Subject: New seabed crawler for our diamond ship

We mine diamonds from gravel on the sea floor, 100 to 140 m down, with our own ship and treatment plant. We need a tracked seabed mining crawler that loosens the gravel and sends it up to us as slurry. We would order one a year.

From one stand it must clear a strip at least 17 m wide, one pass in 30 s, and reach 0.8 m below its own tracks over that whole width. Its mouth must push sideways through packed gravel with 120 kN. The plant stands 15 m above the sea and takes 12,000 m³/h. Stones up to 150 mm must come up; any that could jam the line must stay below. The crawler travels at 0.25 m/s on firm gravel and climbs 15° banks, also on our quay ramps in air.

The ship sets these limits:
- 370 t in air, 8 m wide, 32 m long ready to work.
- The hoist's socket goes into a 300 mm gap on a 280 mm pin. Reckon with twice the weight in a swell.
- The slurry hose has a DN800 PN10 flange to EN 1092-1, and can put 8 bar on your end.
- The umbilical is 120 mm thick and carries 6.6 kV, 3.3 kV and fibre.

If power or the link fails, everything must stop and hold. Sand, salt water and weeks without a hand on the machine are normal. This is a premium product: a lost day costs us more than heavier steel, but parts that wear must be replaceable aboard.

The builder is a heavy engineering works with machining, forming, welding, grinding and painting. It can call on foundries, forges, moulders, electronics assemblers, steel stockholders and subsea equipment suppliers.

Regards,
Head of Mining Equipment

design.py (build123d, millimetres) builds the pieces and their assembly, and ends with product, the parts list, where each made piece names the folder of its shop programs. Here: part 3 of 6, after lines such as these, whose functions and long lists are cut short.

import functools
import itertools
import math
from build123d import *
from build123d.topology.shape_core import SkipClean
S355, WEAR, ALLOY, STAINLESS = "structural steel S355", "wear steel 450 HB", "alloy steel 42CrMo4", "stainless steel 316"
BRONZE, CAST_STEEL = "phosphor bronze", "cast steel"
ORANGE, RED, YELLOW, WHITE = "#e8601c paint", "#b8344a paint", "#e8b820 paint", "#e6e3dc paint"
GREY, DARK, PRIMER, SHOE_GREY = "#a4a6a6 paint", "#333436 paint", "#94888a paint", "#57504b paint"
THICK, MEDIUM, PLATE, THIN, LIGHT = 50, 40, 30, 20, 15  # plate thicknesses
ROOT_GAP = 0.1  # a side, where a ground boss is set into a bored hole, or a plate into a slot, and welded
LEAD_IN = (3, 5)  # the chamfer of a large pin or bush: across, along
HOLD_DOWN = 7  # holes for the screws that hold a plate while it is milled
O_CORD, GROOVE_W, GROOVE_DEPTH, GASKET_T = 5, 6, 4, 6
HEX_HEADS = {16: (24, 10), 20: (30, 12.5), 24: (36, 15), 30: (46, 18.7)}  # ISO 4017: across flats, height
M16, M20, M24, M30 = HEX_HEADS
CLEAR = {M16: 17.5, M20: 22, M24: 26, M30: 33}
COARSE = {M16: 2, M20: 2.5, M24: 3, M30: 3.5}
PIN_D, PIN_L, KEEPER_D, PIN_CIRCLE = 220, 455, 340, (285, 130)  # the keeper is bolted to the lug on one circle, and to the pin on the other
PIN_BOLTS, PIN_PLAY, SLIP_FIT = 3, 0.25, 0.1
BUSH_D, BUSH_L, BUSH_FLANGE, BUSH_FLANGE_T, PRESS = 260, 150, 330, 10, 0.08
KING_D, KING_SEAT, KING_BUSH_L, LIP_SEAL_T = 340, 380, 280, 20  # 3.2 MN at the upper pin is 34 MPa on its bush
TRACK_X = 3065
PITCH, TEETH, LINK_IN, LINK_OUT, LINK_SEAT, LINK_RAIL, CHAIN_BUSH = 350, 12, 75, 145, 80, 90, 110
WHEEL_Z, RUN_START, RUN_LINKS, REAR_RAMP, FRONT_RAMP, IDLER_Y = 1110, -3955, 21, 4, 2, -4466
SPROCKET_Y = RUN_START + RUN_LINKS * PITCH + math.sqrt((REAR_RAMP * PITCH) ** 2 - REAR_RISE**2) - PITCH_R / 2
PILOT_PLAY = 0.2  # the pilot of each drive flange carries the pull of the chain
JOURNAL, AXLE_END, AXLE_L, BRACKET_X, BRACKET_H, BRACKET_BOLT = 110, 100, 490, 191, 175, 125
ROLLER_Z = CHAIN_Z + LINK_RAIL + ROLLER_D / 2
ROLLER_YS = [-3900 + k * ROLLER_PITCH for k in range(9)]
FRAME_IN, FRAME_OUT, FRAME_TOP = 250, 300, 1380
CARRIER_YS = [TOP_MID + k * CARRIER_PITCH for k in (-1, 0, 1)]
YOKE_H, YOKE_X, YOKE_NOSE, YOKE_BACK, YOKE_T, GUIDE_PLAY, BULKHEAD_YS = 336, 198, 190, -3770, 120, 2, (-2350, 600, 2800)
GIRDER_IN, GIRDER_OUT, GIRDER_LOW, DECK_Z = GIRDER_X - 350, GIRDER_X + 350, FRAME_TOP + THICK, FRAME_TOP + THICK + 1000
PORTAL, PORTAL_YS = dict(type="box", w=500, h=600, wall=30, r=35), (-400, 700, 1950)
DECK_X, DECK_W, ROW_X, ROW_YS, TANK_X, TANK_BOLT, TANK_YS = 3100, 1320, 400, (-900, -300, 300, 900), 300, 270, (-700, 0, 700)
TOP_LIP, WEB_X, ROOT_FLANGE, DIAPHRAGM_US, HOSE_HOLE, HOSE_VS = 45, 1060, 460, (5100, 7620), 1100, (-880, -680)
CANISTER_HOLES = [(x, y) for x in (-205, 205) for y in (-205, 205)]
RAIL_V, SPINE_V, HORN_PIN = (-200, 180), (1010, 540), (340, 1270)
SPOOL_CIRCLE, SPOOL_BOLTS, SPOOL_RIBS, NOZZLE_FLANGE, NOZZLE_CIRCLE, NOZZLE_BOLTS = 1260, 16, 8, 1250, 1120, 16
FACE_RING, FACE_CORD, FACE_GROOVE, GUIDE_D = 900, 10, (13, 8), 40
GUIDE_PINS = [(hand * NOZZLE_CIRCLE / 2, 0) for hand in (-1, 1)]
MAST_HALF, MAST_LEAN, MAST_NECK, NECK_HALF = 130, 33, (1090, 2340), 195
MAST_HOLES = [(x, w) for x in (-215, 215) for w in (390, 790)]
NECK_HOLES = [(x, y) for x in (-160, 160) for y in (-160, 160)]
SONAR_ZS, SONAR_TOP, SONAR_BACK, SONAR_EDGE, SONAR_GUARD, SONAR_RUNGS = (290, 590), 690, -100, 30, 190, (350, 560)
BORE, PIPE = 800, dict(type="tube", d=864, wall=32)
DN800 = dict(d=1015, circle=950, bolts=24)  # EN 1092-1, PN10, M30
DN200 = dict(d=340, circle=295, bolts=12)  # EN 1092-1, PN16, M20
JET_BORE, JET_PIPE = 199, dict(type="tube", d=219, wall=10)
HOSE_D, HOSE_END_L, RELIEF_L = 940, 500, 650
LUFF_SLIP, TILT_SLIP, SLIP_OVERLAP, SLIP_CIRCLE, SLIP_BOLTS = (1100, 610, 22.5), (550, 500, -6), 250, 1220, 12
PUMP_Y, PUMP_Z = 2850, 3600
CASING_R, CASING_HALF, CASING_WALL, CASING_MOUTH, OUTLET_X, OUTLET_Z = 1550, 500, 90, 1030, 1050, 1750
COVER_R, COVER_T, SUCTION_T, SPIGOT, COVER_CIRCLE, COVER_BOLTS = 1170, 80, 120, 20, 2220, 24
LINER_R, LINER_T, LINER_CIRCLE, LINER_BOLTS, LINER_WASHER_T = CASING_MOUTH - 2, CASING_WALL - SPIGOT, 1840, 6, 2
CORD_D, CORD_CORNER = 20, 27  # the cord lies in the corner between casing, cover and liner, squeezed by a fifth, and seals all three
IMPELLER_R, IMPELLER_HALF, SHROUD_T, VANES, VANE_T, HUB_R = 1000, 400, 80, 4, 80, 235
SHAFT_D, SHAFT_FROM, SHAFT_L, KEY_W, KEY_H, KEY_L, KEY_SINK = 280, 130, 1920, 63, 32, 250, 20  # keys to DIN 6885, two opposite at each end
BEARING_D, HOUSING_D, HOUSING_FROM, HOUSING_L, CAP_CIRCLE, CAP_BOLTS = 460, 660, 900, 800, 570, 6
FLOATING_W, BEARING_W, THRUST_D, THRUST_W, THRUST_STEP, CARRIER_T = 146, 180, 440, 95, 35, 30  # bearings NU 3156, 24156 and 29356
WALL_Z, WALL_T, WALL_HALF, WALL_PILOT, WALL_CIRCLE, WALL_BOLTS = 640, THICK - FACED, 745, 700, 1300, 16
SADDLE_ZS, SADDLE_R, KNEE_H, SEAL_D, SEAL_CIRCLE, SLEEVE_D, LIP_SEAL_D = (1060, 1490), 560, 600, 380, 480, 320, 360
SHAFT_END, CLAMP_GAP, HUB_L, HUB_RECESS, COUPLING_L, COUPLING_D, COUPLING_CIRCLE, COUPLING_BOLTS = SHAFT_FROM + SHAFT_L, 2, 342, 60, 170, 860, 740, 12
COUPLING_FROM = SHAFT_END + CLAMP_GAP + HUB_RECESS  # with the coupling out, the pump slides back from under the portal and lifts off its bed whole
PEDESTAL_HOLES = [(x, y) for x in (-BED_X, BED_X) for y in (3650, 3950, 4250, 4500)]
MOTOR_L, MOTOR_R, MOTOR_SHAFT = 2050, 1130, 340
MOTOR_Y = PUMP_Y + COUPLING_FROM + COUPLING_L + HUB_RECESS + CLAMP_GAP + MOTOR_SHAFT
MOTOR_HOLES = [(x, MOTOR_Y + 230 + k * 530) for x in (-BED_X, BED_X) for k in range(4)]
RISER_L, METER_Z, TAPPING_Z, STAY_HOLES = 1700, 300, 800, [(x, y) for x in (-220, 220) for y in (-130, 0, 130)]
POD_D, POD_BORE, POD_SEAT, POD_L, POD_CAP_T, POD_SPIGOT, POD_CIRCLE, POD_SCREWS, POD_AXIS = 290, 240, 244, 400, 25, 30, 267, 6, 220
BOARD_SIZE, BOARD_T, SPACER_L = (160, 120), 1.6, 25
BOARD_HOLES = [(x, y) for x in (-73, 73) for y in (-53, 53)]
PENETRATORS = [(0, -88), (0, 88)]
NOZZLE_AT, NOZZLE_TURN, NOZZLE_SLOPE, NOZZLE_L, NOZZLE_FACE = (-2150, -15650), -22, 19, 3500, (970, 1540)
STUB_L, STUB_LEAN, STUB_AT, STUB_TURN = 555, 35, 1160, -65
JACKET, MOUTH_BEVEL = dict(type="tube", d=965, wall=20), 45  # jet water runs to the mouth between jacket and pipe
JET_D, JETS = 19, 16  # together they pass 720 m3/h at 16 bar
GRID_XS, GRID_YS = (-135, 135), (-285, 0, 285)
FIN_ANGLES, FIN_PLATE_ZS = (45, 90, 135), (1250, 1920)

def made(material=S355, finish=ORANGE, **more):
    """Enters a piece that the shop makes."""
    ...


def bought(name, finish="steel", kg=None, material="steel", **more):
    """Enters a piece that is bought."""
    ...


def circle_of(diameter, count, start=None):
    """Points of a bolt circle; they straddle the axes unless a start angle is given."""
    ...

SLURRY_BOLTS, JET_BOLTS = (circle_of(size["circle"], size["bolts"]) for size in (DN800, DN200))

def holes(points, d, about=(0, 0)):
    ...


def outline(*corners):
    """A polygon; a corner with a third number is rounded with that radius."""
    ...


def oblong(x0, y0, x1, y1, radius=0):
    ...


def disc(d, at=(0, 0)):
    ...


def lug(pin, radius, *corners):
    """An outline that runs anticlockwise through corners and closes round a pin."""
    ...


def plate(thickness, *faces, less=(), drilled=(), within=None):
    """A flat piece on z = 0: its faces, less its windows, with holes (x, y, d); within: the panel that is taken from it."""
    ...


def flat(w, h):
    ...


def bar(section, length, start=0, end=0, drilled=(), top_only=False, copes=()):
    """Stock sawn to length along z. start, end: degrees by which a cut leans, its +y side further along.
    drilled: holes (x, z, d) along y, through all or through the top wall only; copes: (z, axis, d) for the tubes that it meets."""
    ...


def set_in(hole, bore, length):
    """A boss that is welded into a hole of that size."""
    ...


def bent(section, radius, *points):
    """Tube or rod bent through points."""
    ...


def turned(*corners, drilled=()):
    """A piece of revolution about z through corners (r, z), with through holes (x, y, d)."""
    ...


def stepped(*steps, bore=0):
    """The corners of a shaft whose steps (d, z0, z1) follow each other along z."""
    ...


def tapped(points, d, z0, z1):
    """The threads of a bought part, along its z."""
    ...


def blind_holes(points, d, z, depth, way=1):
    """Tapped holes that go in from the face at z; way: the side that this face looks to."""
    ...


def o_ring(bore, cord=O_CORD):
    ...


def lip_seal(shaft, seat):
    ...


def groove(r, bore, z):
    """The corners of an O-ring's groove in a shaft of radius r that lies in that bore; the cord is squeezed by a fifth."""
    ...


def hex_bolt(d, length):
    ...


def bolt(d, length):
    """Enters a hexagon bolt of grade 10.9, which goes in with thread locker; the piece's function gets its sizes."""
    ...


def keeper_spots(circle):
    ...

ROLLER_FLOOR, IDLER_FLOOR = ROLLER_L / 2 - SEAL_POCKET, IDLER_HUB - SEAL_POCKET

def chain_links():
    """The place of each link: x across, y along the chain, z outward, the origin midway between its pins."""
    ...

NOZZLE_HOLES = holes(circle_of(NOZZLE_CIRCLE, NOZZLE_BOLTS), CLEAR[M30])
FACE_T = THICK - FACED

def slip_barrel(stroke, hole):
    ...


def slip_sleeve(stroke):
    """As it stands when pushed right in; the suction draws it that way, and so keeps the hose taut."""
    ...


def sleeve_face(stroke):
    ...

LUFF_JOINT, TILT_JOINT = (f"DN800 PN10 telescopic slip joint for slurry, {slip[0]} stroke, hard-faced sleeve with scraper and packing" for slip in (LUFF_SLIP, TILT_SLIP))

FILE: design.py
@bought(LUFF_JOINT, "black paint", 700, threads=tapped(SLURRY_BOLTS, M30, sleeve_face(LUFF_SLIP[0]), sleeve_face(LUFF_SLIP[0]) - THICK))
def make_luff_slip_sleeve():
    return slip_sleeve(LUFF_SLIP[0])


@bought(TILT_JOINT, "black paint", 570)
def make_tilt_slip_barrel():
    return slip_barrel(TILT_SLIP[0], CLEAR[M30])


@bought(TILT_JOINT, "black paint", 470, threads=tapped(SLURRY_BOLTS, M30, sleeve_face(TILT_SLIP[0]), sleeve_face(TILT_SLIP[0]) - THICK))
def make_tilt_slip_sleeve():
    return slip_sleeve(TILT_SLIP[0])


@bolt(M24, 80)
def make_slip_bolt(d, length):
    return hex_bolt(d, length)


@bought(f"bell-mouthed rubber chafe bush for a {HOSE_D} hose", "black rubber", 60, "rubber NBR")
def make_hose_bush():
    r, inner = HOSE_HOLE / 2, HOSE_D / 2 + 20
    return turned((inner, -120), (inner + 40, -200), (r - 5, -200), (r, -180), (r, 0), (r + 50, 0), (r + 50, 40), (r, 120), (inner + 40, 120), (inner, 40))


@bought("DN200 PN16 end fitting of the jet water hose, with moulded sealing face", "black rubber", 28)
def make_jet_hose_end():
    return turned(*stepped((DN200["d"], 0, PLATE), (230, PLATE, 120), (256, 120, 300), bore=JET_BORE), drilled=holes(JET_BOLTS, CLEAR[M20]))


@bought("ISO4032 M20")
def make_flange_nut():
    with BuildPart() as nut:
        with BuildSketch():
            RegularPolygon(HEX_HEADS[M20][0] / 2, 6, major_radius=False)
            Circle(M20 / 2, mode=Mode.SUBTRACT)
        extrude(amount=18)
    return nut.part


@bolt(M30, 90)
def make_flange_bolt(d, length):
    return hex_bolt(d, length)


# ---- Mast; the neck's own z runs up its leaning axis
MAST_FOOT = SPINE_V[0] + PLATE
MAST_ACROSS = Vector(math.cos(math.radians(MAST_LEAN)), -math.sin(math.radians(MAST_LEAN)))
MAST_BACK, MAST_KINK, MAST_FRONT = ((330, MAST_FOOT), tuple(Vector(MAST_NECK) - MAST_ACROSS * MAST_HALF)[:2]), (830, 1570), tuple(Vector(MAST_NECK) + MAST_ACROSS * MAST_HALF)[:2]


@made()
def make_mast_foot():
    return plate(PLATE, oblong(-270, 290, 270, 890, 30), drilled=[*holes(MAST_HOLES, CLEAR[M24]), (0, 590, 100)])


@made()
def make_mast_side():
    return plate(LIGHT, outline(MAST_BACK[0], (MAST_KINK[0], MAST_FOOT), MAST_KINK, MAST_FRONT, MAST_BACK[1]))


def mast_strip(a, b):
    return bar(flat(2 * (MAST_HALF - LIGHT), LIGHT), round(math.dist(a, b)) - 16)


@made()
def make_mast_back():
    return mast_strip(*MAST_BACK)


@made()
def make_mast_shin():
    return mast_strip((MAST_KINK[0], MAST_FOOT), MAST_KINK)


@made()
def make_mast_front():
    return mast_strip(MAST_KINK, MAST_FRONT)


@made()
def make_mast_flange():
    return plate(THIN, oblong(-NECK_HALF, -NECK_HALF, NECK_HALF, NECK_HALF, 35), drilled=[*holes(NECK_HOLES, CLEAR[M20]), (0, 0, 100)])


@made()
def make_sonar_foot():
    return plate(PLATE, oblong(-NECK_HALF, -NECK_HALF, NECK_HALF, NECK_HALF, 35), drilled=[*holes(NECK_HOLES, M20), (0, 0, 100)])


@made()
def make_mast_gusset():
    return plate(LIGHT, outline((0, 0), (60, 0), (60, 25), (15, 230), (0, 230)))


@made()
def make_sonar_cheek():
    return plate(LIGHT, outline((SONAR_BACK, 0), (MAST_HALF, 0), (SONAR_EDGE, 220), (SONAR_EDGE, SONAR_TOP), (SONAR_BACK, SONAR_TOP)))


@made()
def make_sonar_back():
    return plate(THIN, oblong(LIGHT - MAST_HALF, 0, MAST_HALF - LIGHT, SONAR_TOP), drilled=[(0, z, CLEAR[M20]) for z in SONAR_ZS])


SONAR_HOOP = flat(THIN, THIN), 60, (0, 0, 240), (0, SONAR_GUARD, 240), (0, SONAR_GUARD, SONAR_TOP - THIN), (0, 0, SONAR_TOP - THIN)


@made(finish=GREY)
def make_sonar_guard():
    return bent(*SONAR_HOOP)


@made(finish=GREY)
def make_guard_rung():
    return bar(flat(THIN, THIN), 2 * MAST_HALF + 10)


@bought("forward-looking multibeam sonar, 24 V 40 W, 300 m rated", "black plastic", 14, threads=[{"male": False, "d": M20, "pitch": COARSE[M20], "from": [0, z, 0], "to": [0, z, 45]} for z in SONAR_ZS])
def make_sonar():
    with BuildPart() as sonar:
        extrude(oblong(-90, 230, 90, 650, 30), 140)
        with BuildSketch(Plane.XY.offset(140)):
            with Locations(*((0, y) for y in (310, 440, 570))):
                RectangleRounded(140, 100, 15)
        extrude(amount=15)
        with Locations(*((0, z, 22.5) for z in SONAR_ZS)):
            Cylinder(M20 / 2, 45, mode=Mode.SUBTRACT)
    return sonar.part


# ---- Dredge pump
CASING_SPOTS, LINER_SPOTS = circle_of(COVER_CIRCLE, COVER_BOLTS), circle_of(LINER_CIRCLE, LINER_BOLTS)


def casing_outside(stock=0):
    """stock: on the two joint faces and the outlet's flange."""
    face, neck = CASING_HALF + stock, CASING_HALF - 10
    half = [(0, face), (CASING_R - 250, face), (CASING_R - 90, CASING_HALF - 90), (CASING_R - 8, CASING_HALF - 250)]
    with BuildPart() as shell:
        add(turned(*half, (CASING_R, 0), *((r, -z) for r, z in reversed(half))))
        with Locations(Plane((OUTLET_X, 0, 0), z_dir=(0, 1, 0))):
            add(turned((0, 0), (neck, 0), (neck, OUTLET_Z - 160), (520, OUTLET_Z - 100), (520, OUTLET_Z + stock), (0, OUTLET_Z + stock)))
        Box(4 * CASING_R, 4 * CASING_R, 2 * face, mode=Mode.INTERSECT)
    return shell.part


def casing_inside(prints=1, stock=0):
    """The volute's room, with its two mouths and its outlet, each reaching so far past the casting."""
    rim, side, mouth, (across, along) = CASING_R - CASING_WALL, CASING_HALF - CASING_WALL, CASING_MOUTH - stock, LEAD_IN
    half = [(0, CASING_HALF + prints), (CASING_MOUTH + across, CASING_HALF + prints), (CASING_MOUTH + across, CASING_HALF), (mouth, CASING_HALF - along), (mouth, side),
            (rim - 180, side), (rim - 60, side - 65), (rim, side - 180)]
    with BuildPart() as room:
        add(turned(*half, *((r, -z) for r, z in reversed(half))))
        with Locations(Plane((OUTLET_X, 0, 0), z_dir=(0, 1, 0))):
            Cylinder(BORE / 2, OUTLET_Z + prints, align=(Align.CENTER, Align.CENTER, Align.MIN))
    return room.part


@made(ALLOY)
def make_pump_casing():
    """Concentric, as a gravel pump's is, so that no cutwater catches stones."""
    with BuildPart() as casing:
        add(casing_outside())
        add(casing_inside(), mode=Mode.SUBTRACT)
        for way in (-1, 1):
            add(blind_holes(CASING_SPOTS, M30, way * CASING_HALF, 68, way), mode=Mode.SUBTRACT)
        with Locations(Plane((OUTLET_X, OUTLET_Z, 0), x_dir=(1, 0, 0), z_dir=(0, 1, 0))):
            add(blind_holes(SLURRY_BOLTS, M30, 0, 60), mode=Mode.SUBTRACT)
    return casing.part


COVER_HOLES = holes([*CASING_SPOTS, *LINER_SPOTS], CLEAR[M30])
BOSS_T, COVER_PARTING, BOSS_R = WALL_Z - CASING_HALF, 40, (820, 760)
SPIGOT_D, PILOT_D, PILOT_TOP = 2 * CASING_MOUTH - PILOT_PLAY, WALL_PILOT - SLIP_FIT, BOSS_T + SPIGOT


def cover_rim(top, stock=0):
    """From the spigot that centres a cover in the casing, round the rim; stock: as it is cast, with draft."""
    r = SPIGOT_D / 2
    return [(r - 2, -SPIGOT - stock), (r + stock / 4, 2 - SPIGOT), (r + 1.2 * stock, -stock), (COVER_R - 1, -stock), (COVER_R, COVER_PARTING), (COVER_R - 3, top)]


def suction_section(stock=0):
    return [(BORE / 2, COVER_PARTING), (BORE / 2 + 2, -SPIGOT - stock), *cover_rim(SUCTION_T + stock, stock), (BORE / 2 + 3, SUCTION_T + stock)]


def shaft_section(stock=0, bore=SEAL_D):
    """Its pilot centres the casing and the shaft seal in the pedestal's wall."""
    r = PILOT_D / 2
    return [(bore / 2, -SPIGOT - stock), *cover_rim(COVER_T, stock), (BOSS_R[0], COVER_T), (BOSS_R[1], BOSS_T + stock),
            (r + 1.2 * stock, BOSS_T + stock), (r + stock / 4, PILOT_TOP - 2), (r - 2, PILOT_TOP + stock), (bore / 2, PILOT_TOP + stock)]


def lifting_hole():
    """For a swivel eye in a cover's rim."""
    return Plane((0, COVER_R + 1, COVER_PARTING), z_dir=(0, 1, 0)) * blind_holes([(0, 0)], M30, 0, 60)


@made(CAST_STEEL)
def make_suction_cover():
    with BuildPart() as cover:
        add(turned(*suction_section(), drilled=COVER_HOLES))
        add([blind_holes(SLURRY_BOLTS, M30, SUCTION_T, 55), lifting_hole()], mode=Mode.SUBTRACT)
    return cover.part


@made(CAST_STEEL)
def make_shaft_cover():
    with BuildPart() as cover:
        add(turned(*shaft_section(), drilled=COVER_HOLES))
        add([blind_holes(circle_of(WALL_CIRCLE, WALL_BOLTS), M30, BOSS_T, 60), blind_holes(circle_of(SEAL_CIRCLE, 4), M20, PILOT_TOP, 45), lifting_hole()], mode=Mode.SUBTRACT)
    return cover.part


CORD_IN = round(CORD_CORNER * (1 - math.sqrt(0.5)))  # from casing and cover to the middle of the cord
CORD_BORE = 2 * (CASING_MOUTH - CORD_IN) - CORD_D


@bought(f"ORING {CORD_BORE}x{CORD_D}", "black rubber", material="rubber NBR")
def make_cover_seal():
    return o_ring(CORD_BORE, CORD_D)


@bought("bonded seal for M30, 31 x 43 x 2, NBR", kg=0.01)
def make_liner_washer():
    return turned(*stepped((43, 0, LINER_WASHER_T), bore=31))


LINER_SEAT = (CASING_MOUTH - CORD_CORNER, 0), (LINER_R, CORD_CORNER + LINER_R - CASING_MOUTH)  # the chamfer for the cord


def liner_section(bore, stock=0):
    (heel, _), (rim, parting) = LINER_SEAT
    return [(bore / 2, parting), (bore / 2 + 1, -stock), (heel, -stock), (rim + stock, parting), (rim - 2, LINER_T), (bore / 2 + 2, LINER_T)]


def liner(bore):
    with BuildPart() as part:
        add(turned(*liner_section(bore)))
        add(blind_holes(LINER_SPOTS, M30, 0, 45, -1), mode=Mode.SUBTRACT)
    return part.part


BACK_BORE = SLEEVE_D + 20


@made(ALLOY, DARK)
def make_throat_liner():
    return liner(BORE)


@made(ALLOY, DARK)
def make_back_liner():
    return liner(BACK_BORE)


def impeller_outside(stock=0):
    face = IMPELLER_HALF + stock
    return turned((0, -face), (IMPELLER_R - 18, -face), (IMPELLER_R, IMPELLER_HALF - SHROUD_T), (IMPELLER_R - 2, face), (0, face))


def impeller_inside(prints=150, stock=0):
    """The eye and the passages between four vanes that sweep back, with the core's prints."""
    wall, rim = IMPELLER_HALF - SHROUD_T, IMPELLER_R + prints
    spot = lambda r, angle: (r * math.cos(math.radians(angle)), r * math.sin(math.radians(angle)))
    with BuildSketch() as vane:
        SlotArc(Edge.make_three_point_arc(spot(BORE / 2 + 90, 0), spot(720, -48), spot(IMPELLER_R - 60, -85)), VANE_T)
    with BuildPart() as room:
        add(turned((0, -IMPELLER_HALF - prints), (BORE / 2 - 5, -IMPELLER_HALF - prints), (BORE / 2, -IMPELLER_HALF), (BORE / 2, -wall), (rim - 18, -wall), (rim, wall),
                   (HUB_R, wall, 25), (HUB_R - 30, SHAFT_FROM - stock), (SHAFT_D / 2 - 10, SHAFT_FROM - stock), (SHAFT_D / 2 - 20, IMPELLER_HALF + prints), (0, IMPELLER_HALF + prints)))
        with BuildSketch():
            with PolarLocations(0, VANES):
                add(vane.sketch)
        extrude(amount=IMPELLER_HALF, both=True, mode=Mode.SUBTRACT)
    return room.part

KEYWAY_TO = SHAFT_D / 2 + KEY_H - KEY_SINK + 0.4


@made(ALLOY, DARK)
def make_impeller():
    with BuildPart() as impeller:
        add(impeller_outside())
        add(impeller_inside(), mode=Mode.SUBTRACT)
        Hole(SHAFT_D / 2 + SLIP_FIT / 2)
        extrude(oblong(-KEYWAY_TO, -KEY_W / 2, KEYWAY_TO, KEY_W / 2), IMPELLER_HALF, mode=Mode.SUBTRACT)
    return impeller.part


KEY_ZS = (SHAFT_FROM + 15 + KEY_L / 2, SHAFT_END - 15 - KEY_L / 2)
SHAFT_HOLES = circle_of(180, 6)
SEAT_D, SEAT_FROM, SEAT_TO = SHAFT_D + PRESS, HOUSING_FROM + CARRIER_T, HOUSING_FROM + HOUSING_L - CARRIER_T  # p6 under the bearings


@made(ALLOY, "steel")
def make_pump_shaft():
    """All that sits on it is clamped between two end plates, in place of shoulders"""
    with BuildPart() as shaft:
        add(turned(*stepped((SHAFT_D, SHAFT_FROM, SEAT_FROM), (SEAT_D, SEAT_FROM, SEAT_TO), (SHAFT_D, SEAT_TO, SHAFT_END))))
        with BuildSketch(*(Plane.YZ.offset(x) for x in (SHAFT_D / 2 - KEY_SINK, KEY_SINK - KEY_H - SHAFT_D / 2))):
            with Locations(*((0, z) for z in KEY_ZS)):
                SlotOverall(KEY_L, KEY_W, rotation=90)
        extrude(amount=KEY_H, mode=Mode.SUBTRACT)
        add([blind_holes(SHAFT_HOLES, M24, SHAFT_FROM, 55, -1), blind_holes(SHAFT_HOLES, M24, SHAFT_END, 55)], mode=Mode.SUBTRACT)
    return shaft.part


@bought("parallel key DIN 6885 A 63 x 32 x 250, 42CrMo4")
def make_pump_key():
    with BuildPart() as key:
        with BuildSketch():
            SlotOverall(KEY_L - 0.2, KEY_W - 0.04, rotation=90)
        extrude(amount=KEY_H)
    return key.part


END_PLATE_D = 380


@made(WEAR, "steel")
def make_impeller_cap():
    return plate(THICK, disc(END_PLATE_D), drilled=holes(SHAFT_HOLES, CLEAR[M24]))


@made(WEAR, "steel")
def make_impeller_shield():
    """The cap's bolts lie sunk in it, out of the stream."""
    return plate(PLATE, disc(END_PLATE_D - 30), drilled=holes(SHAFT_HOLES, 64))


@made(finish="steel")
def make_shaft_plate():
    return plate(MEDIUM, disc(END_PLATE_D), drilled=holes(SHAFT_HOLES, CLEAR[M24]))


SHRINK = 0.06


def sleeve(length, shaft=SHAFT_D):
    return bar(dict(type="tube", d=SLEEVE_D, wall=(SLEEVE_D - shaft + SHRINK) / 2), length)


# From the impeller: a roller bearing that floats, the thrust bearing, and a spherical one that holds the shaft the other way
SPACING = (SEAT_TO - SEAT_FROM - FLOATING_W - THRUST_W - BEARING_W + THRUST_STEP) / 2
THRUST_Z = SEAT_FROM + FLOATING_W + SPACING - THRUST_STEP
OUTER_SPACER, THRUST_SPACER = dict(type="tube", d=BEARING_D - 1, wall=45), dict(type="tube", d=BEARING_D - 1, wall=(BEARING_D - THRUST_D) / 2 - 1)


@made(STAINLESS, "chrome")
def make_seal_sleeve():
    return sleeve(SEAT_FROM - IMPELLER_HALF)


@made(STAINLESS, "steel")
def make_inner_spacer():
    return sleeve(SPACING, SEAT_D)


@made(STAINLESS, "chrome")
def make_coupling_sleeve():
    return sleeve(COUPLING_FROM - HUB_L - SEAT_TO)


@made(finish="steel")
def make_outer_spacer():
    return bar(OUTER_SPACER, SPACING - THRUST_STEP)


@made(finish="steel")
def make_thrust_spacer():
    return bar(THRUST_SPACER, THRUST_W + SPACING)


BEARING, FLOATING_BEARING = "spherical roller bearing 24156 CC/W33, 280 x 460 x 180", "cylindrical roller bearing NU 3156 M/W33, 280 x 460 x 146"
THRUST_BEARING = "spherical roller thrust bearing 29356 E, 280 x 440 x 95, 2550 kN"  # 338 kN at 8 bar: 47,000 hours


def inner_ring(width):
    return turned((SHAFT_D / 2, 0), (168, 0), (168, 12), (199.9, 12), (199.9, width - 12), (168, width - 12), (168, width), (SHAFT_D / 2, width))


def outer_ring(width):
    return turned((196, 0), (BEARING_D / 2, 0), (BEARING_D / 2, width), (196, width), (196, width - 11.9), (200, width - 11.9), (200, 11.9), (196, 11.9))


@bought(BEARING, kg=55)
def make_bearing_inner_ring():
    return inner_ring(BEARING_W)


@bought(BEARING, kg=63)
def make_bearing_outer_ring():
    return outer_ring(BEARING_W)


@bought(FLOATING_BEARING, kg=45)
def make_floating_inner_ring():
    return inner_ring(FLOATING_W)


@bought(FLOATING_BEARING, kg=55)
def make_floating_outer_ring():
    return outer_ring(FLOATING_W)


@bought(THRUST_BEARING, kg=30)
def make_thrust_inner_ring():
    return turned((SHAFT_D / 2, THRUST_STEP), (162, THRUST_STEP), (168, 20.1), (210, 50.1), (200, THRUST_W), (SHAFT_D / 2, THRUST_W))


@bought(THRUST_BEARING, kg=19)
def make_thrust_outer_ring():
    return turned((168, 0), (THRUST_D / 2, 0), (THRUST_D / 2, 50), (210, 50), (168, 20))


OIL_PORTS = [Plane((0, HOUSING_D / 2, z), z_dir=(0, 1, 0)) for z in (CARRIER_T + FLOATING_W / 2, HOUSING_L - CARRIER_T - BEARING_W / 2)]  # over each bearing's oil groove


@made()
def make_bearing_housing():
    with BuildPart() as housing:
        add(set_in(HOUSING_D, BEARING_D, HOUSING_L))
        for z, way in ((0, -1), (HOUSING_L, 1)):
            add(blind_holes(circle_of(CAP_CIRCLE, CAP_BOLTS), M24, z, 55, way), mode=Mode.SUBTRACT)
        with Locations(*OIL_PORTS):
            CounterBoreHole((M16 - COARSE[M16]) / 2, M16 / 2, 24, HOUSING_D / 2)
    return housing.part


@made(finish="steel")
def make_seal_carrier():
    """It centres the lip seal in the bearings' own bore."""
    return bar(dict(type="tube", d=BEARING_D - SLIP_FIT, wall=(BEARING_D - SLIP_FIT - LIP_SEAL_D) / 2), CARRIER_T)


@made()
def make_bearing_cap():  # it backs the lip seal, and goes on with flange sealant, which is not drawn
    return plate(PLATE, disc(HOUSING_D), drilled=[(0, 0, SLEEVE_D + 6), *holes(circle_of(CAP_CIRCLE, CAP_BOLTS), CLEAR[M24])])


@bought(f"pressure-rated radial shaft seal {SLEEVE_D} x {LIP_SEAL_D} x {LIP_SEAL_T}, FKM, 3 bar, with sand lip", "black rubber", 0.6, "rubber FKM")
def make_lip_seal():
    return lip_seal(SLEEVE_D, LIP_SEAL_D)


SHAFT_SEAL = "cartridge mechanical slurry seal for a 320 sleeve, silicon carbide faces, 16 bar, with flush port and clamp collar, for 1 mm of run-out"
GLAND_T, GLAND_R, GLAND_L, SEAL_FACE = 40, 200, 90, -100


@bought(SHAFT_SEAL, "steel", 75, STAINLESS)
def make_mechanical_seal():
    """Jet water flushes it, and flows on into the pump."""
    nose, r = -PILOT_TOP - SPIGOT, SEAL_D / 2 - 0.1
    return turned((180, nose), (r, nose), (r, 0), (270, 0), (270, GLAND_T), (GLAND_R, GLAND_T), (GLAND_R, GLAND_L), (166, GLAND_L), (166, SEAL_FACE), (180, SEAL_FACE),
                  drilled=holes(circle_of(SEAL_CIRCLE, 4), CLEAR[M20]))


@bought(SHAFT_SEAL, "steel", 22, STAINLESS)
def make_seal_rotor():
    return turned(*stepped((350, SEAL_FACE - 60, SEAL_FACE - 0.05), (330, SEAL_FACE - 0.05, GLAND_L + 2), (370, GLAND_L + 2, GLAND_L + 30), bore=SLEEVE_D))


# The wet end, 24 t, hangs on the wall; four ribs tie that to the bearing housing, and knees carry the weight out to the bed beams
PEDESTAL_LOW = DECK_Z + THICK - PUMP_Z
KNEE_TOP_Y, WALL_SPOTS = PEDESTAL_LOW + KNEE_H, circle_of(WALL_CIRCLE, WALL_BOLTS)
HELD_ROUND_SHAFT = holes(circle_of(900, 4, 0), HOLD_DOWN)


@made()
def make_pedestal_base():
    return plate(THICK, oblong(-1440, PUMP_Y + WALL_Z, 1440, 4650), less=[oblong(-350, 4000, 350, 4300, 100)], drilled=holes(PEDESTAL_HOLES, CLEAR[M30]))


@made()
def make_pedestal_wall():
    return plate(WALL_T, disc(2 * WALL_HALF), oblong(-WALL_HALF, PEDESTAL_LOW, WALL_HALF, 0), drilled=[(0, 0, WALL_PILOT), *holes(WALL_SPOTS, CLEAR[M30]), *HELD_ROUND_SHAFT])


@made()
def make_pedestal_saddle():
    """A socket reaches the wall's lower bolts through it."""
    shape = lug((0, 0), SADDLE_R, (-WALL_HALF, KNEE_TOP_Y), (-WALL_HALF, PEDESTAL_LOW), (WALL_HALF, PEDESTAL_LOW), (WALL_HALF, KNEE_TOP_Y))
    return plate(THICK, shape, drilled=[(0, 0, HOUSING_D), *holes([p for p in WALL_SPOTS if p[1] < 0], 90), *HELD_ROUND_SHAFT])


@made()
def make_pedestal_web():
    return plate(THICK, outline((WALL_Z + WALL_T, PEDESTAL_LOW), (SADDLE_ZS[0], PEDESTAL_LOW), (SADDLE_ZS[0], -760), (WALL_Z + WALL_T, -720)))


@made()
def make_pedestal_rib():
    r, back, out = HOUSING_D / 2, WALL_Z + WALL_T, WALL_HALF - 15
    return plate(THICK, outline((r + 35, back), (out, back), (out, back + 60), (SADDLE_R - 15, SADDLE_ZS[0]), (r, SADDLE_ZS[0]), (r, HOUSING_FROM + 15), (r + 35, HOUSING_FROM - 20)))


@made()
def make_pedestal_knee():
    return plate(THICK, outline((WALL_HALF, PEDESTAL_LOW), (1400, PEDESTAL_LOW), (1400, PEDESTAL_LOW + 80), (WALL_HALF, KNEE_TOP_Y)))


COUPLING_SPOTS, HUB_FLANGE_T = circle_of(COUPLING_CIRCLE, COUPLING_BOLTS), 70


@bought("flanged coupling hub, 200 kNm, 280 bore with two keyways", YELLOW, 530)
def make_coupling_hub():
    """Its face is at z = 0."""
    r, rim, bore = 260, COUPLING_D / 2, (SHAFT_D - PRESS) / 2
    with BuildPart() as hub:
        add(turned((bore, -HUB_L), (r, -HUB_L), (r, -HUB_FLANGE_T), (rim, -HUB_FLANGE_T), (rim, 0), (END_PLATE_D / 2 + 10, 0), (END_PLATE_D / 2 + 10, -HUB_RECESS), (bore, -HUB_RECESS),
                   drilled=holes(COUPLING_SPOTS, CLEAR[M30])))
        extrude(oblong(-KEYWAY_TO, -KEY_W / 2, KEYWAY_TO, KEY_W / 2), -HUB_L, mode=Mode.SUBTRACT)
    return hub.part


@bought("drop-out element of a flexible rubber-block coupling, 200 kNm", YELLOW, 480, threads=[*tapped(COUPLING_SPOTS, M30, 0, 60), *tapped(COUPLING_SPOTS, M30, COUPLING_L, COUPLING_L - 60)])
def make_coupling():
    with BuildPart() as coupling:
        add(turned(*stepped((COUPLING_D, 0, 70), (COUPLING_D - 60, 70, COUPLING_L - 70), (COUPLING_D, COUPLING_L - 70, COUPLING_L), bore=END_PLATE_D + 20)))
        add([blind_holes(COUPLING_SPOTS, M30, 0, 60, -1), blind_holes(COUPLING_SPOTS, M30, COUPLING_L, 60)], mode=Mode.SUBTRACT)
    return coupling.part


@bolt(M30, 120)
def make_coupling_bolt(d, length):
    return hex_bolt(d, length)


MOTOR = "fluid-filled subsea induction motor, 3.4 MW, 6.6 kV, 300 rpm, foot mounted"
MOTOR_FOOT = DECK_Z - PUMP_Z


@bought(MOTOR, "#5f6b73 paint", 33000)
def make_motor_stator():
    journal, room = SHAFT_D / 2 + 0.1, 660
    with BuildPart() as stator:
        add(turned((journal, 0), (420, 0), (520, 90), (MOTOR_R, 130), (MOTOR_R, 220), (MOTOR_R - 90, 220), (MOTOR_R - 90, MOTOR_L - 220), (MOTOR_R, MOTOR_L - 220), (MOTOR_R, MOTOR_L - 130),
                   (520, MOTOR_L - 90), (420, MOTOR_L), (0, MOTOR_L), (0, MOTOR_L - 40), (journal, MOTOR_L - 40), (journal, MOTOR_L - 260), (room, MOTOR_L - 260), (room, 260), (journal, 260)))
        with BuildSketch(Plane.XY.offset(220)):  # cooling ribs
            with PolarLocations(MOTOR_R - 55, 19, -30, 253):
                Rectangle(100, 30)
        extrude(amount=MOTOR_L - 440)
        with BuildSketch(Plane.XY.offset(150)):  # feet
            add(outline((900, MOTOR_FOOT), (1400, MOTOR_FOOT), (1400, MOTOR_FOOT + 70), (1120, MOTOR_FOOT + 70), (850, -560), (520, -850)))
            mirror(about=Plane.YZ)
        extrude(amount=MOTOR_L - 300)
        with Locations((0, MOTOR_R + 80, 700)):  # terminal box
            Box(700, 400, 600)
        with Locations(*(Plane((x, MOTOR_FOOT + 70, y - MOTOR_Y), z_dir=(0, 1, 0)) for x, y in MOTOR_HOLES)):
            Hole(CLEAR[M30] / 2, 70)
    return stator.part


@bought(MOTOR, "steel", 14000)
def make_motor_rotor():
    with BuildPart() as rotor:
        add(turned(*stepped((SHAFT_D, -MOTOR_SHAFT, 261), (1310, 261, MOTOR_L - 261), (SHAFT_D, MOTOR_L - 261, MOTOR_L - 45))))
        with Locations(*((hand * (SHAFT_D / 2 + KEY_H / 2 - KEY_SINK), 0, 15 + KEY_L / 2 - MOTOR_SHAFT) for hand in (-1, 1))):
            Box(KEY_H, KEY_W - 0.04, KEY_L)
    return rotor.part


@bolt(M30, 140)
def make_cover_bolt(d, length):
    return hex_bolt(d, length)


@bolt(M30, 180)
def make_suction_bolt(d, length):
    return hex_bolt(d, length)


@bolt(M30, 110)
def make_motor_bolt(d, length):
    return hex_bolt(d, length)


@bolt(M24, 90)
def make_impeller_bolt(d, length):
    return hex_bolt(d, length)


@bolt(M24, 70)
def make_cap_bolt(d, length):
    return hex_bolt(d, length)


@made()
def make_slurry_flange():
    return plate(THICK, disc(DN800["d"]), drilled=[(0, 0, BORE), *holes(SLURRY_BOLTS, CLEAR[M30])])


@bought("steel-cored full-face rubber gasket, DN800 PN10", "black rubber", 6)
def make_slurry_gasket():
    return plate(GASKET_T, disc(DN800["d"]), drilled=[(0, 0, 813), *holes(SLURRY_BOLTS, CLEAR[M30])])


@made(inside=DARK)
def make_discharge_pipe():
    return bar(PIPE, RISER_L, drilled=[(0, TAPPING_Z, M20)], top_only=True)


STAY_REACH = PUMP_Y - PORTAL_YS[2]


@made()
def make_stay_pad():
    return plate(THICK, oblong(-300, -200, 300, 200), drilled=holes(STAY_HOLES, M30))


@made()
def make_discharge_stay():
    """It takes the pull of the riser into the portal, and off the pump."""
    shape = outline((-300, -200), (300, -200), (430, STAY_REACH - 200), (-430, STAY_REACH - 200))
    return plate(THICK, shape, less=[disc(PIPE["d"], (0, STAY_REACH))], drilled=holes(STAY_HOLES, CLEAR[M30]))


@made()
def make_stay_gusset():
    pipe = STAY_REACH - PIPE["d"] / 2
    return plate(THICK, outline((-180, THICK), (pipe, THICK), (pipe, 400), (-180, THICK + 60)))


@bought("DN800 PN10 suction piece with DN250 vacuum relief valve, 24 V, and flush pressure transmitter", GREY, 850, threads=tapped(SLURRY_BOLTS, M30, RELIEF_L, RELIEF_L - THICK))
def make_relief_valve():
    """It lets the sea in when the nozzle is buried."""
    with BuildPart() as valve:
        add(turned(*stepped((DN800["d"], 0, THICK), (PIPE["d"], THICK, RELIEF_L - THICK), (DN800["d"], RELIEF_L - THICK, RELIEF_L), bore=BORE)))
        add([blind_holes(SLURRY_BOLTS, CLEAR[M30], THICK, THICK), blind_holes(SLURRY_BOLTS, M30, RELIEF_L, THICK)], mode=Mode.SUBTRACT)
        with Locations(Plane((0, 0, 400), z_dir=(0, 1, 0))):
            add(turned(*stepped((280, BORE / 2 + 1, 700), (400, 700, 880), (160, 880, 1000))))
    return valve.part


@bought("clamp-on slurry density and Doppler flow meter for 864 pipe, on a C-frame, subsea, 24 V 25 W", YELLOW, 180)
def make_slurry_meter():  # its jaw screws are not drawn
    r = PIPE["d"] / 2
    return plate(250, oblong(-680, -110, 680, 110, 30), disc(PIPE["d"] + 160), less=[disc(PIPE["d"]), oblong(-r, -2 * r, r, 0)])


@bought("flush pressure transmitter, 0 to 25 bar, M20, subsea, 24 V", "steel", 1, STAINLESS, threads=[{"male": True, "d": M20, "pitch": COARSE[M20], "from": [0, 0, 0], "to": [0, 0, -30]}])
def make_pressure_transmitter():
    with BuildPart() as sensor:
        add(turned(*stepped((M20, -30, 0), (30, 0, 150))))
        with BuildSketch():
            RegularPolygon(18, 6, major_radius=False)
        extrude(amount=15)
    return sensor.part


# ---- Bought units; each stands on z = 0 with its length along y
WIDE_FEET, SHORT_FEET = ([(x, y) for x in (-ROW_X, ROW_X) for y in ys] for ys in (ROW_YS[::3], ROW_YS[1:3]))
LINE_FEET, TANK_FEET = [(0, y) for y in ROW_YS[1:3]], [(-TANK_BOLT, 0), (TANK_BOLT, 0)]
FOOT_T, DRUM_AXIS = 30, 470


def foot(points, margin=60):
    xs, ys = zip(*points)
    return plate(FOOT_T, oblong(min(xs) - margin, min(ys) - margin, max(xs) + margin, max(ys) + margin, 20), drilled=holes(points, CLEAR[M24]))


def lying(height, *steps):
    """A round body along y, at that height."""
    return Pos(0, 0, height) * Rot(-90, 0, 0) * turned(*stepped(*steps))


def block(x, y, z0, z1, middle=(0, 0)):
    return Pos(*middle, z0) * plate(z1 - z0, oblong(-x / 2, -y / 2, x / 2, y / 2, 12))


@bought("subsea hydraulic power unit, 3.3 kV 315 kW motor with two 260 cc piston pumps, 250 bar", GREY, 4200)
def make_power_unit():
    with BuildPart() as unit:
        add(foot(WIDE_FEET))
        add(lying(480, (700, -850, -780), (660, -780, 200), (700, 200, 270), (460, 270, 480), (380, 480, 720), (330, 720, 960)))
        for y in (-600, 0):
            add(block(500, 160, FOOT_T, 300, (0, y)))
        add(block(300, 300, 780, 960, (0, -450)))
    return unit.part


@bought("subsea jet water pump set, duplex stainless, 3.3 kV 400 kW, 720 m3/h at 16 bar, DN200, with inlet strainer", GREY, 4800)
def make_jet_pump():
    with BuildPart() as unit:
        add(foot(WIDE_FEET))
        add(lying(520, (DN200["d"], -850, -810), (240, -810, -700), (900, -700, -440), (420, -440, -200), (700, -200, -130), (660, -130, 850)))
        add(Pos(-280, -570, 0) * turned(*stepped((240, 520, 1080), (DN200["d"], 1080, 1110))))
        for y in (-570, 50, 650):
            add(block(500, 160, FOOT_T, 300, (0, y)))
    return unit.part


@bought("pressure-compensated oil reservoir, 1000 litres, stainless, with return filter, level and water sensors", "steel", 1500, STAINLESS)
def make_oil_reservoir():
    with BuildPart() as unit:
        add(foot(WIDE_FEET))
        add(lying(560, (700, -830, -780), (950, -780, 780), (700, 780, 830)))
        for y in (-500, 500):
            add(block(640, 100, FOOT_T, 300, (0, y)))
        add(turned(*stepped((240, 950, 1150))))
    return unit.part


@bought("subsea pressure filter column, 800 l/min, 250 bar, stainless", "steel", 380, STAINLESS)
def make_filter_column():
    with BuildPart() as unit:
        add(foot(LINE_FEET))
        add(turned(*stepped((220, FOOT_T, 1000), (400, 1000, 1060), (330, 1060, 2000), (400, 2000, 2060))))
    return unit.part


@bought("piston accumulator, 100 litres, 250 bar, with tensioner valve block", DARK, 520)
def make_accumulator():
    with BuildPart() as unit:
        add(foot(LINE_FEET))
        add(block(260, 360, FOOT_T, 260))
        add(turned((0, 260), (150, 260), (150, 1250), (110, 1290), (0, 1290)))
    return unit.part


@bought("upright pressure compensator, 150 litres, 0.7 bar, stainless", GREY, 260, STAINLESS)
def make_upright_compensator():
    with BuildPart() as unit:
        add(foot(TANK_FEET, 45))
        add(turned(*stepped((300, FOOT_T, 330), (500, 330, 370), (450, 370, 1340), (500, 1340, 1380), (80, 1380, 1430))))
        with BuildSketch(Plane.XY.offset(370)):  # tie rods
            with PolarLocations(232, 8, 22.5):
                Circle(12)
        extrude(amount=970)
    return unit.part


@bought("rolling-diaphragm pressure compensator, 120 litres, 0.7 bar, perforated end cover", WHITE, 210, "aluminium")
def make_drum_compensator():
    with BuildPart() as unit:
        add(foot(LINE_FEET))
        add(lying(DRUM_AXIS, (620, -520, -480), (590, -480, 130), (620, 130, 170), (300, 170, 240)))
        add(block(200, 260, FOOT_T, 220))
        add(block(160, 300, 750, 830, (0, -280)))
        with BuildSketch(Plane.XZ.offset(520)):
            with Locations(*((x, DRUM_AXIS + y) for ring in range(1, 5) for x, y in circle_of(124 * ring, 6 * ring))):
                Circle(21)
        extrude(amount=-35, mode=Mode.SUBTRACT)
        add(block(30, 45, DRUM_AXIS - 300, DRUM_AXIS + 300, (0, -507.5)))  # the bar across the cover
    return unit.part


def valve_pack(ports, across, reach):
    """ports: the plane through the middle that the port faces are parallel to."""
    with BuildPart() as unit:
        add(foot(LINE_FEET))
        add(block(420, 500, FOOT_T, 220))
        add(block(360, 440, 220, 430))
        with BuildSketch(ports.offset(-reach)):
            with Locations(*((s, z) for s in across for z in PORT_ZS)):
                RegularPolygon(28, 6)
        extrude(amount=2 * reach)
    return unit.part


VALVE_PACK = "subsea proportional valve pack, 8 stations, 700 l/min, 250 bar, with port reliefs, 24 V coils, pressure and leak sensors and sensor junction, oil filled"
PORT_ZS, END_PORTS, END_REACH = (80, 170), (-165, -80, 80, 165), 280


@bought(VALVE_PACK + ", ported on its sides", "steel", 450, STAINLESS)
def make_valve_pack():
    return valve_pack(Plane.YZ, (-180, -60, 60, 180), 240)


@bought(VALVE_PACK + ", ported on its ends", "steel", 450, STAINLESS)
def make_boom_valve_pack():  # its hoses leave by the open ends of the guard
    return valve_pack(Plane.XZ, END_PORTS, END_REACH)


@bought("subsea fibre-optic gyrocompass with pitch, roll and depth sensors, 24 V 20 W", "steel", 45, STAINLESS)
def make_navigation_unit():
    with BuildPart() as unit:
        add(foot(LINE_FEET))
        add(turned(*stepped((300, FOOT_T, 400), (320, 400, 430))))
    return unit.part


@bought("acoustic positioning transponder on a stand, 24 V 15 W, with its own emergency battery", YELLOW, 50, "aluminium")
def make_transponder():  # its head looks over the cage
    with BuildPart() as unit:
        add(foot(LINE_FEET))
        add(turned(*stepped((100, FOOT_T, 700), (170, 700, 1400), (130, 1400, 1500))))
    return unit.part


@bought("subsea acoustic altimeter, 200 kHz, 100 m, 24 V 3 W", "black plastic", 4, "aluminium")
def make_altimeter():
    with BuildPart() as unit:
        add(plate(PLATE, oblong(-60, -190, 60, 50, 15), drilled=[(0, 0, CLEAR[M20])]))
        add(Pos(0, -130) * turned(*stepped((100, PLATE, 220))))
    return unit.part


@bought("umbilical termination box, oil filled, 6.6 kV 400 A, 3.3 kV, fibre and stop loop", "steel", 1100, STAINLESS)
def make_termination_box():
    with BuildPart() as unit:
        add(foot(SHORT_FEET))
        add(block(680, 1000, FOOT_T, 700))
        add(block(720, 1040, 700, 740))
    return unit.part


@bought("subsea transformer and rectifier, 3.3 kV to 24 V DC, 2 kW, with fused outlets and fibre multiplexer, oil filled", "steel", 380, STAINLESS)
def make_supply_unit():
    with BuildPart() as unit:
        add(foot(LINE_FEET))
        add(turned(*stepped((440, FOOT_T, 640), (490, 640, 680))))
    return unit.part


@bought("automatic grease pump with progressive distributors, 24 V 60 W, 60 kg drum", "steel", 150, STAINLESS)
def make_grease_pump():
    with BuildPart() as unit:
        add(foot(LINE_FEET))
        add(turned(*stepped((400, FOOT_T, 600), (200, 600, 820))))
    return unit.part


@bought("valve canister with position sensor electronics, oil filled, 24 V", WHITE, 160, "aluminium")
def make_canister():
    with BuildPart() as unit:
        add(plate(FOOT_T, oblong(-240, -240, 240, 240, 20), drilled=holes(CANISTER_HOLES, CLEAR[M20])))
        add(turned((0, FOOT_T), (225, FOOT_T), (225, 70), (195, 70), (195, 520, 15), (0, 520)))
        add(bent(dict(type="round", d=18), 25, (-70, 150, 510), (-70, 150, 590), (70, 150, 590), (70, 150, 510)))
        with BuildSketch(Plane.XY.offset(70)):  # flange bolts
            with PolarLocations(211, 12, 0):
                RegularPolygon(10, 6)
        extrude(amount=8)
        with BuildSketch(Plane.XY.offset(520)):  # fill and bleed plugs
            with Locations((-25, 0), (25, 0)):
                RegularPolygon(15, 6)
        extrude(amount=25)
    return unit.part


THRUSTER, THRUSTER_AXIS = "ducted hydraulic thruster, 850 propeller, 75 kW, 600 rpm", 560


@bought(THRUSTER, DARK, 420)
def make_thruster_duct():
    with BuildPart() as duct:
        add(foot(SHORT_FEET))
        add(block(300, 200, FOOT_T, 100))
        with Locations(Plane((0, 0, THRUSTER_AXIS), z_dir=(1, 0, 0))):
            add(turned((470, -250), (500, -230), (490, 0), (460, 250), (435, 250), (430, -120)))
            add(turned((0, -420), (130, -380), (130, -1), (40.1, -1), (40.1, -150), (0, -150)))
            add(Pos(0, 0, -200) * plate(60, oblong(-470, -12, 470, 12), oblong(-12, -470, 12, 470), less=[disc(120)]))
    return duct.part


@bought(THRUSTER, "bronze", 70)
def make_thruster_propeller():
    with BuildPart() as propeller:
        add(turned((0, -149), (40, -149), (40, 0), (125, 0), (110, 170), (0, 230)))
        for k in range(4):
            with Locations(Rot(0, 0, 90 * k) * Pos(0, 0, 90) * Rot(28, 0, 0)):
                add(plate(14, outline((80, -60), (400, -150, 40), (400, 150, 40), (80, 60))))
    return propeller.part


@bought("subsea colour camera with LED lamp, 24 V 60 W", WHITE, 9, "aluminium")
def make_camera():
    with BuildPart() as unit:
        add(plate(PLATE, oblong(-50, -260, 50, 50, 15), drilled=[(0, 0, CLEAR[M20])]))
        add(lying(120, (230, -480, -430), (200, -430, -70)))
        with BuildSketch(Plane.XZ.offset(480)):
            add(disc(170, (0, 120)))
        extrude(amount=-40, mode=Mode.SUBTRACT)
    return unit.part


# ---- Control pod
O_RING, GROOVE_Z = POD_SEAT - 2 * GROOVE_DEPTH - 1, -16
POD_SCREW, BOARD_SCREW = 8, 4


@made(STAINLESS, "steel")
def make_pod_tube():
    end = POD_L / 2
    half = [(POD_BORE / 2, end - POD_SPIGOT - 2), (POD_SEAT / 2, end - POD_SPIGOT - 2), (POD_SEAT / 2, end - 3), (POD_SEAT / 2 + 1, end), (POD_D / 2, end)]
    with BuildPart() as tube:
        add(turned(*half, *((r, -z) for r, z in reversed(half))))
        for way in (-1, 1):
            add(blind_holes(circle_of(POD_CIRCLE, POD_SCREWS), POD_SCREW, way * end, 20, way), mode=Mode.SUBTRACT)
    return tube.part


def pod_cap():
    r = (POD_SEAT - SLIP_FIT) / 2
    return turned((0, -POD_SPIGOT), (r - 1, -POD_SPIGOT), (r, 3 - POD_SPIGOT), *groove(r, POD_SEAT, GROOVE_Z), (r, 0), (POD_D / 2, 0), (POD_D / 2, POD_CAP_T - 2), (POD_D / 2 - 2, POD_CAP_T), (0, POD_CAP_T),
                  drilled=holes(circle_of(POD_CIRCLE, POD_SCREWS), POD_SCREW + 1))


@made(STAINLESS, "steel")
def make_pod_blind_cap():
    return pod_cap()


@made(STAINLESS, "steel")
def make_pod_board_cap():
    with BuildPart() as cap:
        add(pod_cap())
        with Locations(*PENETRATORS):
            Hole(M20 / 2)
        add(blind_holes(BOARD_HOLES, BOARD_SCREW, -POD_SPIGOT, 12, -1), mode=Mode.SUBTRACT)
    return cap.part


@bought(f"ORING {O_RING}x{O_CORD}", "black rubber", material="rubber NBR")
def make_pod_seal():
    return o_ring(O_RING)


def socket_screw(d, length, head, key):
    with BuildPart() as screw:
        add(turned(*stepped((d, -length, 0), (head, 0, d))))
        with BuildSketch(Plane.XY.offset(d)):
            RegularPolygon(key / 2, 6, major_radius=False)
        extrude(amount=-d / 2, mode=Mode.SUBTRACT)
    return screw.part


@bought("ISO4762 M8x40", material=STAINLESS)
def make_pod_screw():
    return socket_screw(POD_SCREW, 40, 13, 6)


@bought("ISO4762 M4x35", material=STAINLESS)
def make_board_screw():
    return socket_screw(BOARD_SCREW, 35, 7, 3)


@bought("spacer sleeve 8 x 4.3 x 25, polyamide", "white plastic", material="PA6")
def make_board_spacer():
    return turned(*stepped((8, 0, SPACER_L), bore=4.3))


@bought("wet-mateable bulkhead connector, 16 pins, 300 V 10 A, keyed, M20, with face seal", "brass", 0.2, "brass", threads=[{"male": True, "d": M20, "pitch": COARSE[M20], "from": [0, 0, 0], "to": [0, 0, -30]}])
def make_penetrator():
    with BuildPart() as socket:
        add(turned(*stepped((M20, -30, 0), (28, 0, 60), bore=10)))
        with BuildSketch():
            RegularPolygon(16, 6, major_radius=False)
            Circle(5, mode=Mode.SUBTRACT)
        extrude(amount=12)
    return socket.part


@made("FR4", "green")
def make_control_board():
    return plate(BOARD_T, oblong(-BOARD_SIZE[0] / 2, -BOARD_SIZE[1] / 2, BOARD_SIZE[0] / 2, BOARD_SIZE[1] / 2), drilled=holes(BOARD_HOLES, 4.3))


@bought("twin heavy-series pipe clamp for 290, on a base rail", "#2f6b3a plastic", 14, "PP")
def make_pod_clamp():  # its halves and their bolts are drawn as one
    with BuildPart() as clamp:
        add(foot(LINE_FEET))
        with BuildSketch(Plane.XZ.offset(80), Plane.XZ.offset(-140)):
            add(oblong(-180, FOOT_T, 180, POD_AXIS + 180, 25))
            add(disc(POD_D, (0, POD_AXIS)), mode=Mode.SUBTRACT)
        extrude(amount=60)
    return clamp.part


@bolt(M24, 55)
def make_unit_bolt(d, length):
    return hex_bolt(d, length)


# ---- Nozzle
def nozzle_axis(a):
    return NOZZLE_FACE[1] - (NOZZLE_FACE[0] - a) * math.tan(math.radians(NOZZLE_SLOPE))


NOZZLE_TOE, NOZZLE_HEEL, NOZZLE_R, SOLE_HALF = -2550, (430, 250), JACKET["d"] / 2, 590


@made(WEAR, PRIMER)
def make_nozzle_sole():
    return plate(MEDIUM, oblong(-SOLE_HALF, NOZZLE_TOE, SOLE_HALF, 0, 30), less=[oblong(-330, NOZZLE_TOE - 200, 330, -1500, 150)])


@made(WEAR, PRIMER)
def make_nozzle_side():
    shape = outline((NOZZLE_TOE, MEDIUM), (0, MEDIUM), NOZZLE_HEEL, (170, nozzle_axis(170) + 15), (NOZZLE_TOE, nozzle_axis(NOZZLE_TOE) + 15))
    return plate(MEDIUM, shape, less=[oblong(a - 140, 190, a + 140, 440, 15) for a in (-450, -1050, -1650)])


@made(WEAR, PRIMER)
def make_nozzle_heel():
    return plate(MEDIUM, oblong(-SOLE_HALF + 30, 0, SOLE_HALF - 30, math.dist((0, MEDIUM), NOZZLE_HEEL)))


STUB_ON_PIPE = Rot(0, 0, STUB_TURN) * Pos(0, NOZZLE_R - JACKET["wall"], STUB_AT - THICK) * Rot(STUB_LEAN - 180, 0, 0) * Rot(0, 0, 180)


@made(finish=PRIMER)
def make_nozzle_pipe():
    return bar(PIPE, NOZZLE_L, 0, MOUTH_BEVEL)


@made(finish=PRIMER)
def make_nozzle_jacket():
    with BuildPart() as pipe:
        add(bar(JACKET, NOZZLE_L, 0, MOUTH_BEVEL))
        with Locations(STUB_ON_PIPE):
            Cylinder(JET_PIPE["d"] / 2, 600, mode=Mode.SUBTRACT)
    return pipe.part


@made(WEAR, PRIMER)
def make_nozzle_mouth():
    """A grizzly over the bore, in a ring of jets that shoot at the seabed."""
    stretch = 1 / math.cos(math.radians(MOUTH_BEVEL))
    slanted = lambda d, count: [(x, y * stretch) for x, y in circle_of(d, count)]
    half_w, half_l = NOZZLE_R - 2, NOZZLE_R * stretch + 5
    with BuildSketch() as openings:
        add(outline(*slanted(BORE, 24)))
        with Locations(*((x, 0) for x in GRID_XS)):
            Rectangle(THICK, 2 * half_l, mode=Mode.SUBTRACT)
        with Locations(*((0, y) for y in GRID_YS)):
            Rectangle(2 * half_w, THICK, mode=Mode.SUBTRACT)
        fillet(openings.vertices(), 12)
    jets = slanted((PIPE["d"] + JACKET["d"]) / 2 - JACKET["wall"], JETS)
    return plate(THICK, oblong(-half_w, -half_l, half_w, half_l, half_w - 20), less=[openings.sketch], drilled=holes(jets, JET_D))


@made(finish=PRIMER)
def make_nozzle_flange():
    r = NOZZLE_FLANGE / 2 + 75
    return plate(FACE_T, disc(2 * r), oblong(-r - 80, -100, r + 80, 100, 90), drilled=[(0, 0, BORE), *NOZZLE_HOLES, *holes(GUIDE_PINS, GUIDE_D + 0.5)])


@made(finish=PRIMER)
def make_nozzle_rib():
    guide = NOZZLE_CIRCLE / 2  # a notch clears the guide pin
    return plate(PLATE, outline((NOZZLE_R, THICK), (700, THICK), (700, THICK + 40), (NOZZLE_R + 20, 700), (NOZZLE_R, 700)), less=[oblong(guide - 30, 0, guide + 30, THICK + 70, 20)])


FIN_R = NOZZLE_R + 120


@made(finish=PRIMER)
def make_nozzle_fin():
    return plate(PLATE, outline((NOZZLE_R, FIN_PLATE_ZS[0]), (FIN_R, FIN_PLATE_ZS[0]), (FIN_R, FIN_PLATE_ZS[1] + PLATE), (NOZZLE_R, 2400)))


@made(finish=PRIMER)
def make_fin_plate():
    """Slotted over the three fins."""
    with BuildSketch() as slots:
        for angle in FIN_ANGLES:
            with Locations(Rot(0, 0, angle)):
                Rectangle(2 * FIN_R, PLATE + 2 * ROOT_GAP)
    reach = 2 * FIN_R
    return plate(PLATE, disc(reach + 50), less=[disc(JACKET["d"]), slots.sketch], within=outline((0, 0), (reach, 0.85 * reach), (reach, reach), (-reach, reach), (-reach, 0.85 * reach)))


KEEL_TIP = (950, 1080, 200)  # from r, to r, at z


@made(finish=PRIMER)
def make_nozzle_keel():
    inner, outer, z = KEEL_TIP
    return plate(PLATE, outline((NOZZLE_R, THICK), (700, THICK), (700, 330, 100), (inner, 330), (inner, z), (outer, z), (inner, 1000), (NOZZLE_R, 1300)))


@made(finish=PRIMER)
def make_keel_foot():
    inner, outer, z = KEEL_TIP
    return plate(MEDIUM, oblong(-170, -outer - 20, 170, 20 - inner, 20))


@made(WEAR, PRIMER)
def make_wear_bar():
    return plate(THIN, oblong(NOZZLE_TOE, 0, 0, 45))


@made(finish=PRIMER)
def make_nozzle_stub():
    """It is set into the jacket."""
    return bar(JET_PIPE, STUB_L, STUB_LEAN - 90)


@made(finish=PRIMER)
def make_stub_flange():
    return plate(PLATE, disc(DN200["d"]), drilled=[(0, 0, JET_BORE), *holes(JET_BOLTS, M20)])


@made(finish=PRIMER)
def make_nozzle_lug():
    return plate(MEDIUM, lug((0, 100), 70, (-150, 0), (150, 0)), drilled=[(0, 100, 60)])


# ---- Places
X, Y, Z = (1, 0, 0), (0, 1, 0), (0, 0, 1)
OUT, IN, AFT, FORE, UP, DOWN = X, (-1, 0, 0), Y, (0, -1, 0), Z, (0, 0, -1)
OWN, BACK, WITH = "own", "back", "with"  # along the copy's own z, against it, or as one unit with the copy before
FLIP, HALF_TURN = Rot(0, 180, 0), Rot(0, 0, 180)
OVER_RODS, UNDER_ELBOW = [(0, 0, 780), (2500, 0, 0)], [(0, 0, -420), (-900, 700, -150), (0, 4000, -300)]
UNDER_CROSS = [(0, 0, -220), (-200, 0, 0), (0, 0, -600)]
INTO_BOOM, THROUGH_KNEE_TOP = [(0, -1300, 0), (-600, 0, 0), (0, 0, 2500)], [(0, -1000, 0), (0, 0, 2500)]


def at(origin, z_dir=Z, x_dir=X):
    return Plane(origin, x_dir=x_dir, z_dir=z_dir).location


def side(x, y=0, z=0):
    """For a plate drawn in (y, z), from x toward +x."""
    return at((x, y, z), X, Y)


def sides(x, thickness, y=0, z=0):
    return [side(x, y, z), side(-x - thickness, y, z)]


def across(y, x=0, z=0):
    """For a plate drawn in (x, z), from y forward."""
    return at((x, y, z), FORE)


def lengthwise(x, y, z):
    """For a bar that runs rearward, its y up."""
    return at((x, y, z), AFT, IN)


def crosswise(x, y, z):
    """For a bar that runs toward +x, its y up."""
    return at((x, y, z), X, Y)


def twin(place, thickness=None):
    """The same piece on the other side of x = 0: a plate of that thickness is turned over, any other piece is its own mirror image about its x = 0."""
    flip, plane = lambda v: Vector(-v.X, v.Y, v.Z), Plane(place)
    if thickness is None:
        return at(flip(plane.origin), flip(plane.z_dir), -flip(plane.x_dir))
    return at(flip(plane.origin + plane.z_dir * thickness), -flip(plane.z_dir), flip(plane.x_dir))


def both(*places, t=None):
    return [*places, *(twin(place, t) for place in places)]


def turned_over(*places):
    """As both(), for a bar that is its own mirror image about its y = 0."""
    return [*places, *(twin(place) * HALF_TURN for place in places)]


def on_tracks(*places, t=None):
    return both(*(Pos(TRACK_X, 0, 0) * place for place in places), t=t)


def spots(place, points, z=0):
    """Bolts that stand on a piece at its points."""
    return [place * Pos(x, y, z) for x, y in points]


def pin_bolts(pins, circle=PIN_CIRCLE):
    return [spot for pin in pins for spot in spots(pin, keeper_spots(circle), PLATE)]


TRACKS, LANES = on_tracks(Pos()), (Pos(TRACK_X, 0, 0), Pos(-TRACK_X, 0, 0))

AXLES = [*(at((0, y, ROLLER_Z), X, Y) for y in ROLLER_YS), *(at((0, y, FRAME_TOP + BRACKET_H), X, FORE) for y in CARRIER_YS)]
ROLLERS = [track * axle for track in LANES for axle in AXLES]
ENDS = (Pos(), FLIP)  # the two ends of a piece that lies along its z
ROLLER_ENDS = [roller * end for roller in ROLLERS for end in ENDS]
IDLERS, DRIVES = on_tracks(side(0, IDLER_Y, WHEEL_Z)), on_tracks(side(0, SPROCKET_Y, WHEEL_Z))
IDLER_POCKETS = [idler * end * Pos(0, 0, IDLER_FLOOR) for idler in IDLERS for end in ENDS]
TENSIONERS = on_tracks(across(BULKHEAD_YS[0] - THICK, 0, WHEEL_Z))
MOTOR_GUARD = at((TRACK_X - FRAME_OUT - 2 * THICK, SPROCKET_Y, WHEEL_Z), IN, DOWN)
SHOES = [track * link * Pos(0, 0, LINK_SEAT) for track in TRACKS for link in chain_links()]
